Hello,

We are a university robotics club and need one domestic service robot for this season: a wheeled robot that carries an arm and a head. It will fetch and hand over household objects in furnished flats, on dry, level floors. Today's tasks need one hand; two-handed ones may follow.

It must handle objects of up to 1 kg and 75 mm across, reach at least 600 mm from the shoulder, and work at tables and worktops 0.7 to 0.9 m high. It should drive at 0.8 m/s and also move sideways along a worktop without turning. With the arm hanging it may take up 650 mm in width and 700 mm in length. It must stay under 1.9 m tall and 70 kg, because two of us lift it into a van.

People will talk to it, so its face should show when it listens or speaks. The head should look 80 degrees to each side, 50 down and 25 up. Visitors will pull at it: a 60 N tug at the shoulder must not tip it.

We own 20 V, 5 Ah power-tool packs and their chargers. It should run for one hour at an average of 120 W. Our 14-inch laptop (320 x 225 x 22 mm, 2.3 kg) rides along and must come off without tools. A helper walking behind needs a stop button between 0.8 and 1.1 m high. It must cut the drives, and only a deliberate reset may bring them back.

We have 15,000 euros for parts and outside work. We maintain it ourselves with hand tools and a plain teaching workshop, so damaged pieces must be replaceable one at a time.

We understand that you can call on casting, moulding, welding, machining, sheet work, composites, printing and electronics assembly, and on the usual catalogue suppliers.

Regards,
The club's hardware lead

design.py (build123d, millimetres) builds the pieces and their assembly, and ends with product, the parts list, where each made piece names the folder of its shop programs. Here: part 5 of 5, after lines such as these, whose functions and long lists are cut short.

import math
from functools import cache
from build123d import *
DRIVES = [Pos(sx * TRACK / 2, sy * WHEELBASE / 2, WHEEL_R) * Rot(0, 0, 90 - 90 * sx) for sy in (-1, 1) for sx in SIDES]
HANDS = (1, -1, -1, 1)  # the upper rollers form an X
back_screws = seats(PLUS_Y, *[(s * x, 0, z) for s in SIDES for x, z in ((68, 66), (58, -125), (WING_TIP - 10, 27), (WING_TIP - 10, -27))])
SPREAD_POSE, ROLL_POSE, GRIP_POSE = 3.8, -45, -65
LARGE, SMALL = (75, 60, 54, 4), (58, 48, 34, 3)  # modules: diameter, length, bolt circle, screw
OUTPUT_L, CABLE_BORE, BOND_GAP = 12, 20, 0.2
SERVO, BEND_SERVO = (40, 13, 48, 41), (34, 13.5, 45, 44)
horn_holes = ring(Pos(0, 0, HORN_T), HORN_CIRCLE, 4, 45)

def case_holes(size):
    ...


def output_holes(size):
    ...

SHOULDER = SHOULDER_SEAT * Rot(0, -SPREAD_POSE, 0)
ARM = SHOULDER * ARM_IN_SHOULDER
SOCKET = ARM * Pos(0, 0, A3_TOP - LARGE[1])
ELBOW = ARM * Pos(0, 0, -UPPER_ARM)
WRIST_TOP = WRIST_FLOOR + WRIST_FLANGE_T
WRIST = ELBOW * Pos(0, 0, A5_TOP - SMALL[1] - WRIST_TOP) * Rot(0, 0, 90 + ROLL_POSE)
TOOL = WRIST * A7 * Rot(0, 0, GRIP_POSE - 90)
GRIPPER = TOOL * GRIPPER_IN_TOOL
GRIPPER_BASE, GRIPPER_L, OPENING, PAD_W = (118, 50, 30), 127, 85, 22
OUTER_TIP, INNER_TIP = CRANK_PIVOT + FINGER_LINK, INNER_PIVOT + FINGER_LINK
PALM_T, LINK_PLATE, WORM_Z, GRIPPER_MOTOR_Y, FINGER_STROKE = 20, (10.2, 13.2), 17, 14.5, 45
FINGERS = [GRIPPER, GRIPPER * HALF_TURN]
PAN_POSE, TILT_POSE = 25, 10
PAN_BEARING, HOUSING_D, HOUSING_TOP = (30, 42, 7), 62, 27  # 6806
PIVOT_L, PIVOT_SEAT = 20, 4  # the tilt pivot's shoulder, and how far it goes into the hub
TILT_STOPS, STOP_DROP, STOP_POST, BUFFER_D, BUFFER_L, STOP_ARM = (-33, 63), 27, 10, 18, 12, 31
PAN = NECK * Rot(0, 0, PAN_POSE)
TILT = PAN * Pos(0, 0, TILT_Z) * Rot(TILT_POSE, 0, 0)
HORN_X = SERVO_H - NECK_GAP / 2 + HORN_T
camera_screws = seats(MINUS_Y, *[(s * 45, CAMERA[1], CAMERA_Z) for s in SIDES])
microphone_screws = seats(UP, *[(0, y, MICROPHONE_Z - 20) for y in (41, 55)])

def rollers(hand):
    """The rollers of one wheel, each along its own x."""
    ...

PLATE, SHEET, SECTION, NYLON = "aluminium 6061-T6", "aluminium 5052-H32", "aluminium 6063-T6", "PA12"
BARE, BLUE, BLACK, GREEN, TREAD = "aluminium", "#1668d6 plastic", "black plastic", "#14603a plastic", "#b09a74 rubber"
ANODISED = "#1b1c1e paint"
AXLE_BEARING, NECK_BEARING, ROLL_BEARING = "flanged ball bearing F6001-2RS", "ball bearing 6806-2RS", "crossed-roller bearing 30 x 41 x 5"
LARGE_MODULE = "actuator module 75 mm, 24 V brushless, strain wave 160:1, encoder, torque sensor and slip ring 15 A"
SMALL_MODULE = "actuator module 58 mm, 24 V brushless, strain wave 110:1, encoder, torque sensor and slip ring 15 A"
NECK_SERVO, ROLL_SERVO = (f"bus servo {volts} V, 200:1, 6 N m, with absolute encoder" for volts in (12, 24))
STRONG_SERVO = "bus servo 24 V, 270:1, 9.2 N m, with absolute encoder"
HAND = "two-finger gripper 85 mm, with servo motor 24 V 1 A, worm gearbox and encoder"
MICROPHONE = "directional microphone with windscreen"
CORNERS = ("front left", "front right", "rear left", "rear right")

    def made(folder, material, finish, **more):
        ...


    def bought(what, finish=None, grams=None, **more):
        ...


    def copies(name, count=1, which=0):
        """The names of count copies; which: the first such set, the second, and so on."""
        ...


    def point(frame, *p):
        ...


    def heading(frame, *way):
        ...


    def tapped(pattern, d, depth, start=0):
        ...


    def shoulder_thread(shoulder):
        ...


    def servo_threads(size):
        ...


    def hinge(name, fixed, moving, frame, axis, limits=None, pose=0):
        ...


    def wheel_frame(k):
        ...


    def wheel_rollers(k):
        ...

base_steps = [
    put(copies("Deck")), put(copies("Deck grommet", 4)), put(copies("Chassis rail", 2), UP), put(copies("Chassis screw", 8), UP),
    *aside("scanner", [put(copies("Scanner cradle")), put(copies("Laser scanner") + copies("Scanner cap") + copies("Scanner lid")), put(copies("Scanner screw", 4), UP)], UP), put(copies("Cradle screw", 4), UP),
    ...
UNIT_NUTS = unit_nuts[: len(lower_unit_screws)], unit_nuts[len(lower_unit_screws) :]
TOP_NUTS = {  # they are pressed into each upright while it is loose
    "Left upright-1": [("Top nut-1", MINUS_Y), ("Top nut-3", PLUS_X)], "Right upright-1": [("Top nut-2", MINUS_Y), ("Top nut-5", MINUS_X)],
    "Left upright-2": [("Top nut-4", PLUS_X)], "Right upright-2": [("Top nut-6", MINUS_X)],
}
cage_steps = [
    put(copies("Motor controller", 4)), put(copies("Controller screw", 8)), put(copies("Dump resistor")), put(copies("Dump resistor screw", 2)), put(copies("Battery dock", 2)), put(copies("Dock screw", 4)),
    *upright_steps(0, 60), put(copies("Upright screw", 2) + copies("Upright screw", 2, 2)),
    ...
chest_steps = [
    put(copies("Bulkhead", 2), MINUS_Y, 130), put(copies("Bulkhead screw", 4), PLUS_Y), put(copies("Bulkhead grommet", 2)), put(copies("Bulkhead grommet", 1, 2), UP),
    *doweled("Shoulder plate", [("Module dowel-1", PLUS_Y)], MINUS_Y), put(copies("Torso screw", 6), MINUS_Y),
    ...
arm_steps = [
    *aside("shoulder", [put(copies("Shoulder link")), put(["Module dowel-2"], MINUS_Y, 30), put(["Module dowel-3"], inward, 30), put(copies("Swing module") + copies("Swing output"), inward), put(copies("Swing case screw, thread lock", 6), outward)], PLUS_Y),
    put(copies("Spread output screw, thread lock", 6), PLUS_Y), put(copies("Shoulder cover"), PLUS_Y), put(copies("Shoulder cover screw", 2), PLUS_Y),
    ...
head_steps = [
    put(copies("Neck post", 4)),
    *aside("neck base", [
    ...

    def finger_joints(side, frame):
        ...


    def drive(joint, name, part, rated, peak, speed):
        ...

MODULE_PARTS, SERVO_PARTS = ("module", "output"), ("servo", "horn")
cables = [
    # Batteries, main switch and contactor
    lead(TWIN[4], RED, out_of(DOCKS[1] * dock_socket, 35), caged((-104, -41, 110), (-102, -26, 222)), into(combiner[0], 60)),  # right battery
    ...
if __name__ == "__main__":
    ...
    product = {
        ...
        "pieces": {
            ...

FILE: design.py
            "Arm controller": bought("controller of the arm modules and servos, 24 V and 12 V, USB to RS-485, outlets fused at 10 A (arm), 5 A (neck) and 2 A (tool)", "#30343a paint", 220),
            "Chest unit screw": bought("ISO7380 M4x8"),
            # Arm
            "Module dowel": bought("ISO2338 4x10"),
            "Forearm dowel": bought("ISO2338 3x8"),
            "Spread module": bought(LARGE_MODULE, "aluminium", 420, threads=tapped(case_holes(LARGE), LARGE[3], 2.5 * LARGE[3])),
            "Spread output": bought(LARGE_MODULE, "aluminium", 150, threads=tapped(output_holes(LARGE), LARGE[3], 2.5 * LARGE[3])),
            "Spread case screw, thread lock": bought("ISO4762 M4x16"),
            "Shoulder link": made("shoulder_link", PLATE, BARE),
            "Spread output screw, thread lock": bought("ISO4762 M4x12"),
            "Shoulder cover": made("shoulder_cover", NYLON, BLUE),
            "Shoulder cover screw": bought("ISO4762 M3x12"),
            "Swing module": bought(LARGE_MODULE, "aluminium", 420, threads=tapped(case_holes(LARGE), LARGE[3], 2.5 * LARGE[3])),
            "Swing output": bought(LARGE_MODULE, "aluminium", 150, threads=tapped(output_holes(LARGE), LARGE[3], 2.5 * LARGE[3])),
            "Swing case screw, thread lock": bought("ISO4762 M4x12"),
            "Upper link": made("upper_link", PLATE, BARE),
            "Swing output screw, thread lock": bought("ISO4762 M4x12"),
            "Joint cap": made("joint_cap", NYLON, BLUE),
            "Cap screw": bought("ISO4762 M3x12"),
            "Arm roll module": bought(LARGE_MODULE, "aluminium", 420, threads=tapped(case_holes(LARGE), LARGE[3], 2.5 * LARGE[3])),
            "Arm roll output": bought(LARGE_MODULE, "aluminium", 150, threads=tapped(output_holes(LARGE), LARGE[3], 2.5 * LARGE[3])),
            "Arm roll case screw, thread lock": bought("ISO4762 M4x12"),
            "Arm socket": made("arm_socket", PLATE, BARE),
            "Arm roll output screw, thread lock": bought("ISO4762 M4x12"),
            "Socket cover": made("socket_cover", NYLON, BLUE),
            "Socket cover screw": bought("ISO4762 M3x8"),
            "Arm tube": made("arm_tube", SECTION, BARE),
            "Socket bolt": bought("ISO7380 M5x35"),
            "Elbow link": made("elbow_link", PLATE, BARE),
            "Elbow bolt": bought("ISO7380 M5x35"),
            "Elbow cover": made("elbow_cover", NYLON, BLUE),
            "Elbow cover screw": bought("ISO4762 M3x12"),
            "Elbow module": bought(LARGE_MODULE, "aluminium", 420, threads=tapped(case_holes(LARGE), LARGE[3], 2.5 * LARGE[3])),
            "Elbow output": bought(LARGE_MODULE, "aluminium", 150, threads=tapped(output_holes(LARGE), LARGE[3], 2.5 * LARGE[3])),
            "Elbow case screw, thread lock": bought("ISO4762 M4x12"),
            "Forearm link": made("forearm_link", PLATE, BARE),
            "Elbow output screw, thread lock": bought("ISO4762 M4x12"),
            "Forearm roll module": bought(SMALL_MODULE, "aluminium", 262, threads=tapped(case_holes(SMALL), SMALL[3], 2.5 * SMALL[3])),
            "Forearm roll output": bought(SMALL_MODULE, "aluminium", 95, threads=tapped(output_holes(SMALL), SMALL[3], 2.5 * SMALL[3])),
            "Forearm roll case screw, thread lock": bought("ISO4762 M3x8"),
            "Wrist housing": made("wrist_housing", PLATE, BARE),
            "Forearm roll output screw, thread lock": bought("ISO4762 M3x8"),
            "Wrist bend servo": bought(STRONG_SERVO, BLACK, 155, threads=servo_threads(BEND_SERVO)),
            "Wrist bend horn": bought(STRONG_SERVO, "aluminium", 10, threads=tapped(horn_holes, 2.5, 5.4)),
            "Wrist side screw, thread lock": bought("ISO7380 M2.5x8"),
            "Wrist cover": made("wrist_cover", NYLON, BLUE),
            "Wrist cover screw": bought("ISO7380 M2.5x8"),
            "Horn cheek": made("horn_cheek", PLATE, BARE),
            "Bush cheek": made("bush_cheek", SHEET, BARE),
            "Yoke dowel": bought("ISO2338 3x8"),
            "Yoke horn screw, thread lock": bought("ISO7380 M2.5x8"),
            "Wrist bush": bought("flanged bronze bush 6 x 8 x 4", "bronze", 1.3),
            "Wrist pivot, thread lock": bought("shoulder screw 6 x 8, M5", "blackened steel", 5, threads=shoulder_thread(8)),
            "Wrist roll servo": bought(ROLL_SERVO, BLACK, 116, threads=servo_threads(SERVO)),
            "Wrist roll horn": bought(ROLL_SERVO, "aluminium", 10, threads=tapped(horn_holes, 2.5, 5.4)),
            "Roll housing": made("roll_housing", PLATE, BARE),
            "Yoke side screw, thread lock": bought("ISO7380 M3x10"),
            "Roll servo screw, thread lock": bought("ISO7380 M2.5x10"),
            "Wrist fuse": bought("in-line fuse 4 A in a sleeve 7 x 18, on plug-in leads", BLACK, 2),
            "Fuse clip": bought("P-clip 7 x 6", "zinc steel", 1.5),
            "Wrist lead clip": bought("P-clip 4 x 6", "zinc steel", 1),
            "Wrist clip screw, thread lock": bought("ISO7380 M2.5x5"),
            "Roll bearing outer ring": bought(ROLL_BEARING, "steel", 13),
            "Roll bearing inner ring": bought(ROLL_BEARING, "steel", 8),
            "Ring retainer": made("ring_retainer", "steel C45", "blackened steel"),
            "Retainer screw, thread lock": bought("ISO4762 M2.5x10"),
            "Clamp washer": made("clamp_washer", "steel C45", "blackened steel"),
            "Tool coupling": made("tool_coupling", PLATE, "black paint"),
            "Roll dowel": bought("ISO2338 2x10"),
            "Coupling horn screw, thread lock": bought("ISO4762 M2.5x16"),
            "Gripper dowel": bought("ISO2338 3x8"),
            # Gripper
            "Gripper casing": bought(HAND, ANODISED, 330),
            "Gripper screw, thread lock": bought("ISO4762 M5x10"),
            "Gripper motor": bought(HAND, "steel", 130),
            "Gripper pinion": bought(HAND, "steel", 3),
            "Worm shaft": bought(HAND, "steel", 45),
            "Worm sector": bought(HAND, "bronze", 22),
            "Finger crank": bought(HAND, ANODISED, 5),
            "Outer finger link": bought(HAND, ANODISED, 30),
            "Inner finger link": bought(HAND, ANODISED, 16),
            "Fingertip": bought(HAND, ANODISED, 24),
            "Finger pad": bought(HAND, "#4a4c50 rubber", 6, material="silicone"),
            "Crank pin": bought(HAND, "steel", 3),
            "Knuckle pin": bought(HAND, "steel", 3),
            "Palm pin": bought(HAND, "steel", 3),
            # Neck
            "Neck post": made("neck_post", SECTION, BARE),
            "Post screw": bought("ISO4762 M5x60"),
            "Neck plate": made("neck_plate", PLATE, BARE),
            "Pan servo": bought(NECK_SERVO, BLACK, 116, threads=servo_threads(SERVO)),
            "Pan horn": bought(NECK_SERVO, "aluminium", 10, threads=tapped(horn_holes, 2.5, 5.4)),
            "Pan servo screw, thread lock": bought("ISO7380 M2.5x12"),
            "Pan housing": made("pan_housing", PLATE, BARE),
            "Housing screw": bought("ISO4762 M3x12"),
            "Pan bearing outer ring": bought(NECK_BEARING, "steel", 16),
            "Pan bearing inner ring": bought(NECK_BEARING, "steel", 9),
            "Horn shim": made("horn_shim", SHEET, BARE),
            "Horn dowel": bought("ISO2338 2x6"),
            "Turntable": made("turntable", PLATE, BARE),
            "Turntable screw, thread lock": bought("ISO4762 M2.5x20"),
            "Neck upright": made("neck_upright", PLATE, BARE),
            "Neck dowel": bought("ISO2338 3x8"),
            "Neck screw": bought("ISO4762 M4x16"),
            "Tilt servo": bought(NECK_SERVO, BLACK, 116, threads=servo_threads(SERVO)),
            "Tilt horn": bought(NECK_SERVO, "aluminium", 10, threads=tapped(horn_holes, 2.5, 5.4)),
            "Tilt servo screw, thread lock": bought("ISO4762 M2.5x16"),
            "Tilt bush": bought("flanged bronze bush 6 x 8 x 8", "bronze", 2.1),
            "Tilt pivot, thread lock": bought("shoulder screw 6 x 20, M5", "blackened steel", 8, threads=shoulder_thread(PIVOT_L)),
            "Tilt hub": made("tilt_hub", PLATE, BARE),
            "Tilt horn screw, thread lock": bought("ISO4762 M2.5x25"),
            "Head bracket": made("head_bracket", SHEET, BARE),
            "Stop post": made("stop_post", "steel C45", "blackened steel"),
            "Tilt buffer": bought("polyurethane sleeve 10 x 18 x 12, 80 Shore A", "black rubber", 3, material="TPU"),
            "Stop post screw, thread lock": bought("ISO7380 M6x20"),
            # Head
            "Head shell": made("head_shell", NYLON, BLUE),
            "Head insert": bought("INSERT M4x6"),
            "Head grommet": bought("split grommet for a 25 mm hole in a 10 mm wall, bore 14", "black rubber", 4, material="EPDM"),
            "Head screw": bought("ISO7380 M4x10"),
            "Face plate": made("face_plate", SHEET, "#8d8778 paint"),
            "Face screw": bought("ISO4762 M4x10"),
            "Camera cradle": made("camera_cradle", NYLON, BLACK),
            "Cradle insert": bought("INSERT M3x4"),
            "Camera cradle screw": bought("ISO7380 M3x8"),
            "Depth camera": bought("depth camera, USB, 5 V 2.5 W", "#101214 plastic", 170, threads=tapped(camera_screws, 3, 8, 3)),
            "Camera screw": bought("ISO7380 M3x8"),
            "Eye board": made("eye_board", "FR4", GREEN),
            "Eye cup": made("eye_cup", NYLON, "white plastic"),
            "Mouth board": made("mouth_board", "FR4", GREEN),
            "Face controller": made("face_controller", "FR4", GREEN),
            "Face standoff": bought("STANDOFF M3x6"),
            "LED board screw": bought("ISO7380 M3x6"),
            "Face controller screw": bought("ISO7380 M3x6"),
            "Microphone": bought(MICROPHONE, BLACK, 70, threads=tapped(microphone_screws, 3, 9, 10)),
            "Windscreen": bought(MICROPHONE, "black foam", 3, material="foam"),
            "Microphone screw": bought("ISO4762 M3x16"),
        },
        "bodies": {
            "base": [],
            **{f"{corner} wheel": [
                *wheel_frame(k), *copies("Axle bearing inner ring", 2, k), *copies("Axle", 1, k), *copies("Axle clip", 1, k), *copies("Axle shim", 1, k), *copies("Key", 1, k), *copies("Hub", 1, k),
                *copies("Axle washer", 1, k), *copies("Axle screw, thread lock", 1, k), *copies("Coupling", 1, k), *copies("Coupling screw, thread lock", 2, k),
                *copies("Gearmotor shaft", 1, k), *copies("Wheel screw, thread lock", 6, k),
            ] for k, corner in enumerate(CORNERS)},
            "shoulder": [
                *copies("Spread output"), *copies("Shoulder link"), *copies("Spread output screw, thread lock", 6), *copies("Shoulder cover"), *copies("Shoulder cover screw", 2),
                *copies("Swing module"), *copies("Swing case screw, thread lock", 6), "Module dowel-2", "Module dowel-3",
            ],
            "arm root": [
                *copies("Swing output"), *copies("Upper link"), *copies("Swing output screw, thread lock", 6), *copies("Joint cap"), *copies("Cap screw", 2),
                *copies("Arm roll module"), *copies("Arm roll case screw, thread lock", 6), "Module dowel-4", "Module dowel-5",
            ],
            "forearm": [
                *copies("Joint cap", 1, 1), *copies("Cap screw", 2, 1), *copies("Elbow output"), *copies("Forearm link"), *copies("Elbow output screw, thread lock", 6),
                *copies("Forearm roll module"), *copies("Forearm roll case screw, thread lock", 6), "Module dowel-8", "Forearm dowel-1",
            ],
            "upper arm": [
                *copies("Arm roll output"), *copies("Arm socket"), *copies("Arm roll output screw, thread lock", 4), *copies("Socket cover"), *copies("Socket cover screw", 2),
                *copies("Arm tube"), *copies("Socket bolt", 2), *copies("Elbow link"), *copies("Elbow bolt", 2), *copies("Elbow cover"), *copies("Elbow cover screw", 2),
                *copies("Elbow module"), *copies("Elbow case screw, thread lock", 6), "Module dowel-6", "Module dowel-7",
            ],
            "wrist": [
                *copies("Forearm roll output"), *copies("Wrist housing"), *copies("Forearm roll output screw, thread lock", 6), *copies("Wrist bend servo"),
                *copies("Wrist side screw, thread lock", 8), *copies("Wrist cover"), *copies("Wrist cover screw", 2), *copies("Wrist pivot, thread lock"), "Forearm dowel-2",
                *copies("Wrist fuse"), *copies("Fuse clip"), *copies("Wrist clip screw, thread lock"),
            ],
            "yoke": [
                *copies("Wrist bend horn"), *copies("Horn cheek"), *copies("Bush cheek"), *copies("Yoke horn screw, thread lock", 4), *copies("Wrist bush"),
                *copies("Wrist roll servo"), *copies("Roll housing"), *copies("Yoke side screw, thread lock", 4), *copies("Roll servo screw, thread lock", 2), *copies("Roll bearing outer ring"),
                *copies("Ring retainer"), *copies("Retainer screw, thread lock", 4), *copies("Yoke dowel", 4), "Horn dowel-2", *copies("Wrist lead clip"), *copies("Wrist clip screw, thread lock", 1, 1),
            ],
            "hand": [
                *copies("Wrist roll horn"), *copies("Tool coupling"), *copies("Coupling horn screw, thread lock", 4), *copies("Gripper casing"),
                *copies("Gripper screw, thread lock", 4), *copies("Gripper motor"), *copies("Palm pin", 2), *copies("Roll bearing inner ring"), *copies("Gripper dowel"), "Horn shim-2", *copies("Clamp washer"), *copies("Roll dowel"),
            ],
            "gripper rotor": [*copies("Gripper pinion")],
            "worm shaft": [*copies("Worm shaft")],
            "left crank": [
                *copies("Worm sector"), *copies("Finger crank", 2), *copies("Outer finger link"), *copies("Crank pin", 2),
            ],
            "right crank": [
                *copies("Worm sector", 1, 1), *copies("Finger crank", 2, 1), *copies("Outer finger link", 1, 1), *copies("Crank pin", 2, 1),
            ],
            "left inner link": [*copies("Inner finger link"), *copies("Knuckle pin")],
            "right inner link": [*copies("Inner finger link", 1, 1), *copies("Knuckle pin", 1, 1)],
            "left fingertip": [*copies("Fingertip"), *copies("Finger pad")],
            "right fingertip": [*copies("Fingertip", 1, 1), *copies("Finger pad", 1, 1)],
            "neck": [
                *copies("Pan horn"), *copies("Pan bearing inner ring", 2), *copies("Horn shim"), *copies("Turntable"), *copies("Turntable screw, thread lock", 4),
                *copies("Neck upright", 2), *copies("Neck screw", 4), *copies("Tilt servo"), *copies("Tilt servo screw, thread lock", 4), *copies("Tilt bush"),
                *copies("Horn dowel"), *copies("Neck dowel", 4), *copies("Stop post"), *copies("Tilt buffer"), *copies("Stop post screw, thread lock"),
            ],
            "head": [
                *copies("Tilt horn"), *copies("Tilt pivot, thread lock"), *copies("Tilt hub"), *copies("Tilt horn screw, thread lock", 4), *copies("Head bracket"), "Horn dowel-3",
                *copies("Head shell"), *copies("Head insert", 8), *copies("Head grommet"), *copies("Head screw", 4), *copies("Face plate"), *copies("Face screw", 4),
                *copies("Camera cradle"), *copies("Cradle insert", 2), *copies("Camera cradle screw", 2), *copies("Depth camera"), *copies("Camera screw", 2),
                *copies("Eye board", 2), *copies("Eye cup", 2), *copies("Mouth board"), *copies("Face controller"), *copies("Face standoff", 12), *copies("LED board screw", 8),
                *copies("Face controller screw", 4), *copies("Microphone"), *copies("Windscreen"), *copies("Microphone screw", 2),
            ],
            **{f"{corner} roller {n + 1}": [name] for k, corner in enumerate(CORNERS) for n, name in enumerate(wheel_rollers(k))},
        },
        "joins": [
            *[[f"Axle bearing inner ring-{n + 1}", f"Axle-{n // 2 + 1}", "press"] for n in range(8)],
            *[[name, "Lower shelf-1", "press"] for name in copies("Power board standoff", 6)],
            *[[name, f"{shelf_name} shelf-1", "press"] for k, shelf_name in enumerate(("Lower", "Upper")) for name in copies("Shelf front nut", 2, k) + copies("Shelf rear nut", 2, k)],
            *[[name, f"{shelf_name} shelf-1", "press"] for k, shelf_name in enumerate(("Lower", "Upper")) for name in UNIT_NUTS[k]],
            *[[nut, post, "press"] for post, nuts in TOP_NUTS.items() for nut, _ in nuts],
            *[[name, "Back cover-1", "press"] for name in copies("Back insert", len(back_screws))],
            *[[name, "Back cover-1", "glue"] for name in copies("Wing cap", 2)],
            *[[pack, dock, "snap"] for pack, dock in zip(copies("Battery", 2), copies("Battery dock", 2))],
            ["Laptop strap-1", "Laptop-1", "tie"], ["Laptop strap-1", "Laptop tray-1", "tie"],  # it closes with hook and loop
            ["Arm tube-1", "Arm socket-1", "glue"], ["Arm tube-1", "Elbow link-1", "glue"],  # epoxy takes up the play that the cross bolts leave
            ["Wrist bush-1", "Bush cheek-1", "press"], ["Tilt bush-1", "Neck upright-1", "press"],
            *[[name, "Pan housing-1", "press"] for name in copies("Pan bearing outer ring", 2)],
            *[[name, "Turntable-1", "glue"] for name in copies("Pan bearing inner ring", 2)],
            ["Roll bearing outer ring-1", "Roll housing-1", "press"], ["Tilt buffer-1", "Stop post-1", "glue"],
            *[[pin, f"{link}-1", "press"] for pin, link in zip(copies("Module dowel", 8), ("Shoulder plate", "Shoulder link", "Shoulder link", "Upper link", "Upper link", "Arm socket", "Elbow link", "Forearm link"))],
            ["Forearm dowel-1", "Forearm link-1", "press"], ["Forearm dowel-2", "Wrist housing-1", "press"],
            *[[pin, f"{piece}-1", "press"] for pin, piece in zip(copies("Horn dowel", 3), ("Turntable", "Horn cheek", "Head bracket"))],
            ["Roll dowel-1", "Tool coupling-1", "press"], ["Gripper dowel-1", "Tool coupling-1", "press"], ["Fuse clip-1", "Wrist fuse-1", "clamp"],
            *[[pin, "Roll housing-1", "press"] for pin in copies("Yoke dowel", 4)],
            *[[pin, f"Neck upright-{n // 2 + 1}", "press"] for n, pin in enumerate(copies("Neck dowel", 4))],
            *[[name, "Head shell-1", "press"] for name in copies("Head insert", 8)],
            *[[name, "Camera cradle-1", "press"] for name in copies("Cradle insert", 2)],
            *[[name, "Face plate-1", "press"] for name in copies("Face standoff", 12)],
            *[[name, "Face plate-1", "glue"] for name in copies("Eye cup", 2)],
        ],
        "joints": [  # the controller keeps the arm off the column, chest and neck, which lie within these ranges
            hinge("shoulder spread", "base", "shoulder", SHOULDER * Pos(0, OUTPUT_L - LARGE[1], 0), (0, 1, 0), (-30, 120), -SPREAD_POSE),
            hinge("shoulder swing", "shoulder", "arm root", ARM, (-1, 0, 0), (-50, 180)),
            hinge("arm roll", "arm root", "upper arm", SOCKET * Pos(0, 0, OUTPUT_L), (0, 0, 1), (-80, 110)),
            hinge("elbow", "upper arm", "forearm", ELBOW, (-1, 0, 0), (0, 145)),
            hinge("forearm roll", "forearm", "wrist", WRIST * Pos(0, 0, WRIST_TOP + OUTPUT_L), (0, 0, 1), (-85, 85), ROLL_POSE),
            hinge("wrist bend", "wrist", "yoke", WRIST, (0, 1, 0), (-85, 85)),
            hinge("wrist roll", "yoke", "hand", TOOL, (0, 0, 1), (-90, 90), GRIP_POSE),
            *finger_joints("left", FINGERS[0]), *finger_joints("right", FINGERS[1]),
            hinge("worm shaft", "hand", "worm shaft", GRIPPER * Pos(0, 0, WORM_Z), (1, 0, 0)),
            hinge("gripper rotor", "hand", "gripper rotor", GRIPPER * Pos(40, GRIPPER_MOTOR_Y, WORM_Z), (1, 0, 0)),
            hinge("neck pan", "base", "neck", PAN * Pos(0, 0, HOUSING_TOP - PAN_BEARING[2]), (0, 0, 1), (-90, 90), PAN_POSE),
            hinge("neck tilt", "neck", "head", TILT * Pos(HORN_X, 0, 0), (1, 0, 0), TILT_STOPS, TILT_POSE),
            *[hinge(f"{corner} wheel", "base", f"{corner} wheel", Pos(DRIVES[k].position), (1, 0, 0)) for k, corner in enumerate(CORNERS)],
            *[hinge(f"{corner} roller {n + 1}", f"{corner} wheel", f"{corner} roller {n + 1}", DRIVES[k] * at, (1, 0, 0)) for k, corner in enumerate(CORNERS) for n, at in enumerate(rollers(HANDS[k]))],
        ],
        "stops": [{"joint": "neck tilt", "at": tilt - TILT_POSE, "between": ["Head bracket-1", "Tilt buffer-1"]} for tilt in TILT_STOPS],
        "loops": [{"between": [f"{side} inner link", f"{side} fingertip"], "at": point(frame, INNER_TIP.X, 0, INNER_TIP.Y), "axis": heading(frame, 0, 1, 0)} for side, frame in zip(("left", "right"), FINGERS)],
        "couples": [
            {"follows": "worm shaft", "drive": "fingers", "ratio": 32, "between": ["Worm shaft-1", "Worm sector-1"], "unit": True},
            {"follows": "right finger", "drive": "worm shaft", "ratio": 1 / 32, "between": ["Worm sector-2", "Worm shaft-1"], "unit": True},
            {"follows": "gripper rotor", "drive": "worm shaft", "ratio": -2, "between": ["Gripper pinion-1", "Worm shaft-1"], "unit": True},
        ],
        # A servo's lasting torque is taken as a third of its stall torque
        # Held straight out, the arm asks up to 16 N m of a shoulder module, and 23 N m with 1 kg: over the lasting torque and under the peak
        # It reaches out for seconds, and carries with the upper arm hanging, which asks 6.5 N m of the shoulder and the elbow, and 2.9 N m of the wrist
        "drives": [
            *[drive(joint, name, MODULE_PARTS, 12, 30, 48) for joint, name in (("shoulder spread", "Spread"), ("shoulder swing", "Swing"), ("arm roll", "Arm roll"), ("elbow", "Elbow"))],
            drive("forearm roll", "Forearm roll", MODULE_PARTS, 3.6, 6.8, 60),
            drive("wrist bend", "Wrist bend", SERVO_PARTS, 3, 9.2, 90),
            *[drive(joint, name, SERVO_PARTS, 2, 6, speed) for joint, name, speed in (("wrist roll", "Wrist roll", 90), ("neck pan", "Pan", 360), ("neck tilt", "Tilt", 360))],
            drive("fingers", "Gripper", ("motor", "pinion"), 8, 20, 80),
            *[{"joint": f"{corner} wheel", "by": [f"Gearmotor-{k + 1}", f"Gearmotor shaft-{k + 1}"], "rated": 3.3, "peak": 7.8, "speed": 918, "brake": False} for k, corner in enumerate(CORNERS)],  # on 20 V
        ],
        "tools": [{"on": "Gripper casing-1", "at": point(GRIPPER, 0, 0, GRIPPER_L - 17), "payload_kg": 1}],

        "rolls": {"along": [0, -1, 0], "wheels": [[f"{corner} wheel", *wheel_rollers(k)] for k, corner in enumerate(CORNERS)]},
        "cables": cables,
        "order": base_steps + cage_steps + chest_steps + arm_steps + head_steps,
        "show": [
            {"move": {"roll": 350, "neck pan": -25}, "seconds": 1.3},
            {"move": {"shoulder spread": 20, "shoulder swing": 35, "arm roll": 15, "elbow": 60, "forearm roll": 45, "wrist bend": -5, "wrist roll": 65, "neck pan": -45, "neck tilt": 25}, "seconds": 1.8},
            {"move": {"fingers": 32}, "seconds": 0.6},
            {"move": {"shoulder spread": 8, "shoulder swing": 15, "arm roll": 35, "elbow": 100, "wrist bend": -25, "wrist roll": 110, "neck pan": 0, "neck tilt": -5}, "seconds": 1.5},
            {"light": True, "seconds": 0.8},
        ],
        "spec": {"grams": 60000, "size": [None, None, 1680], "volts": 20, "watts": 120, "run_hours": 1},
    }
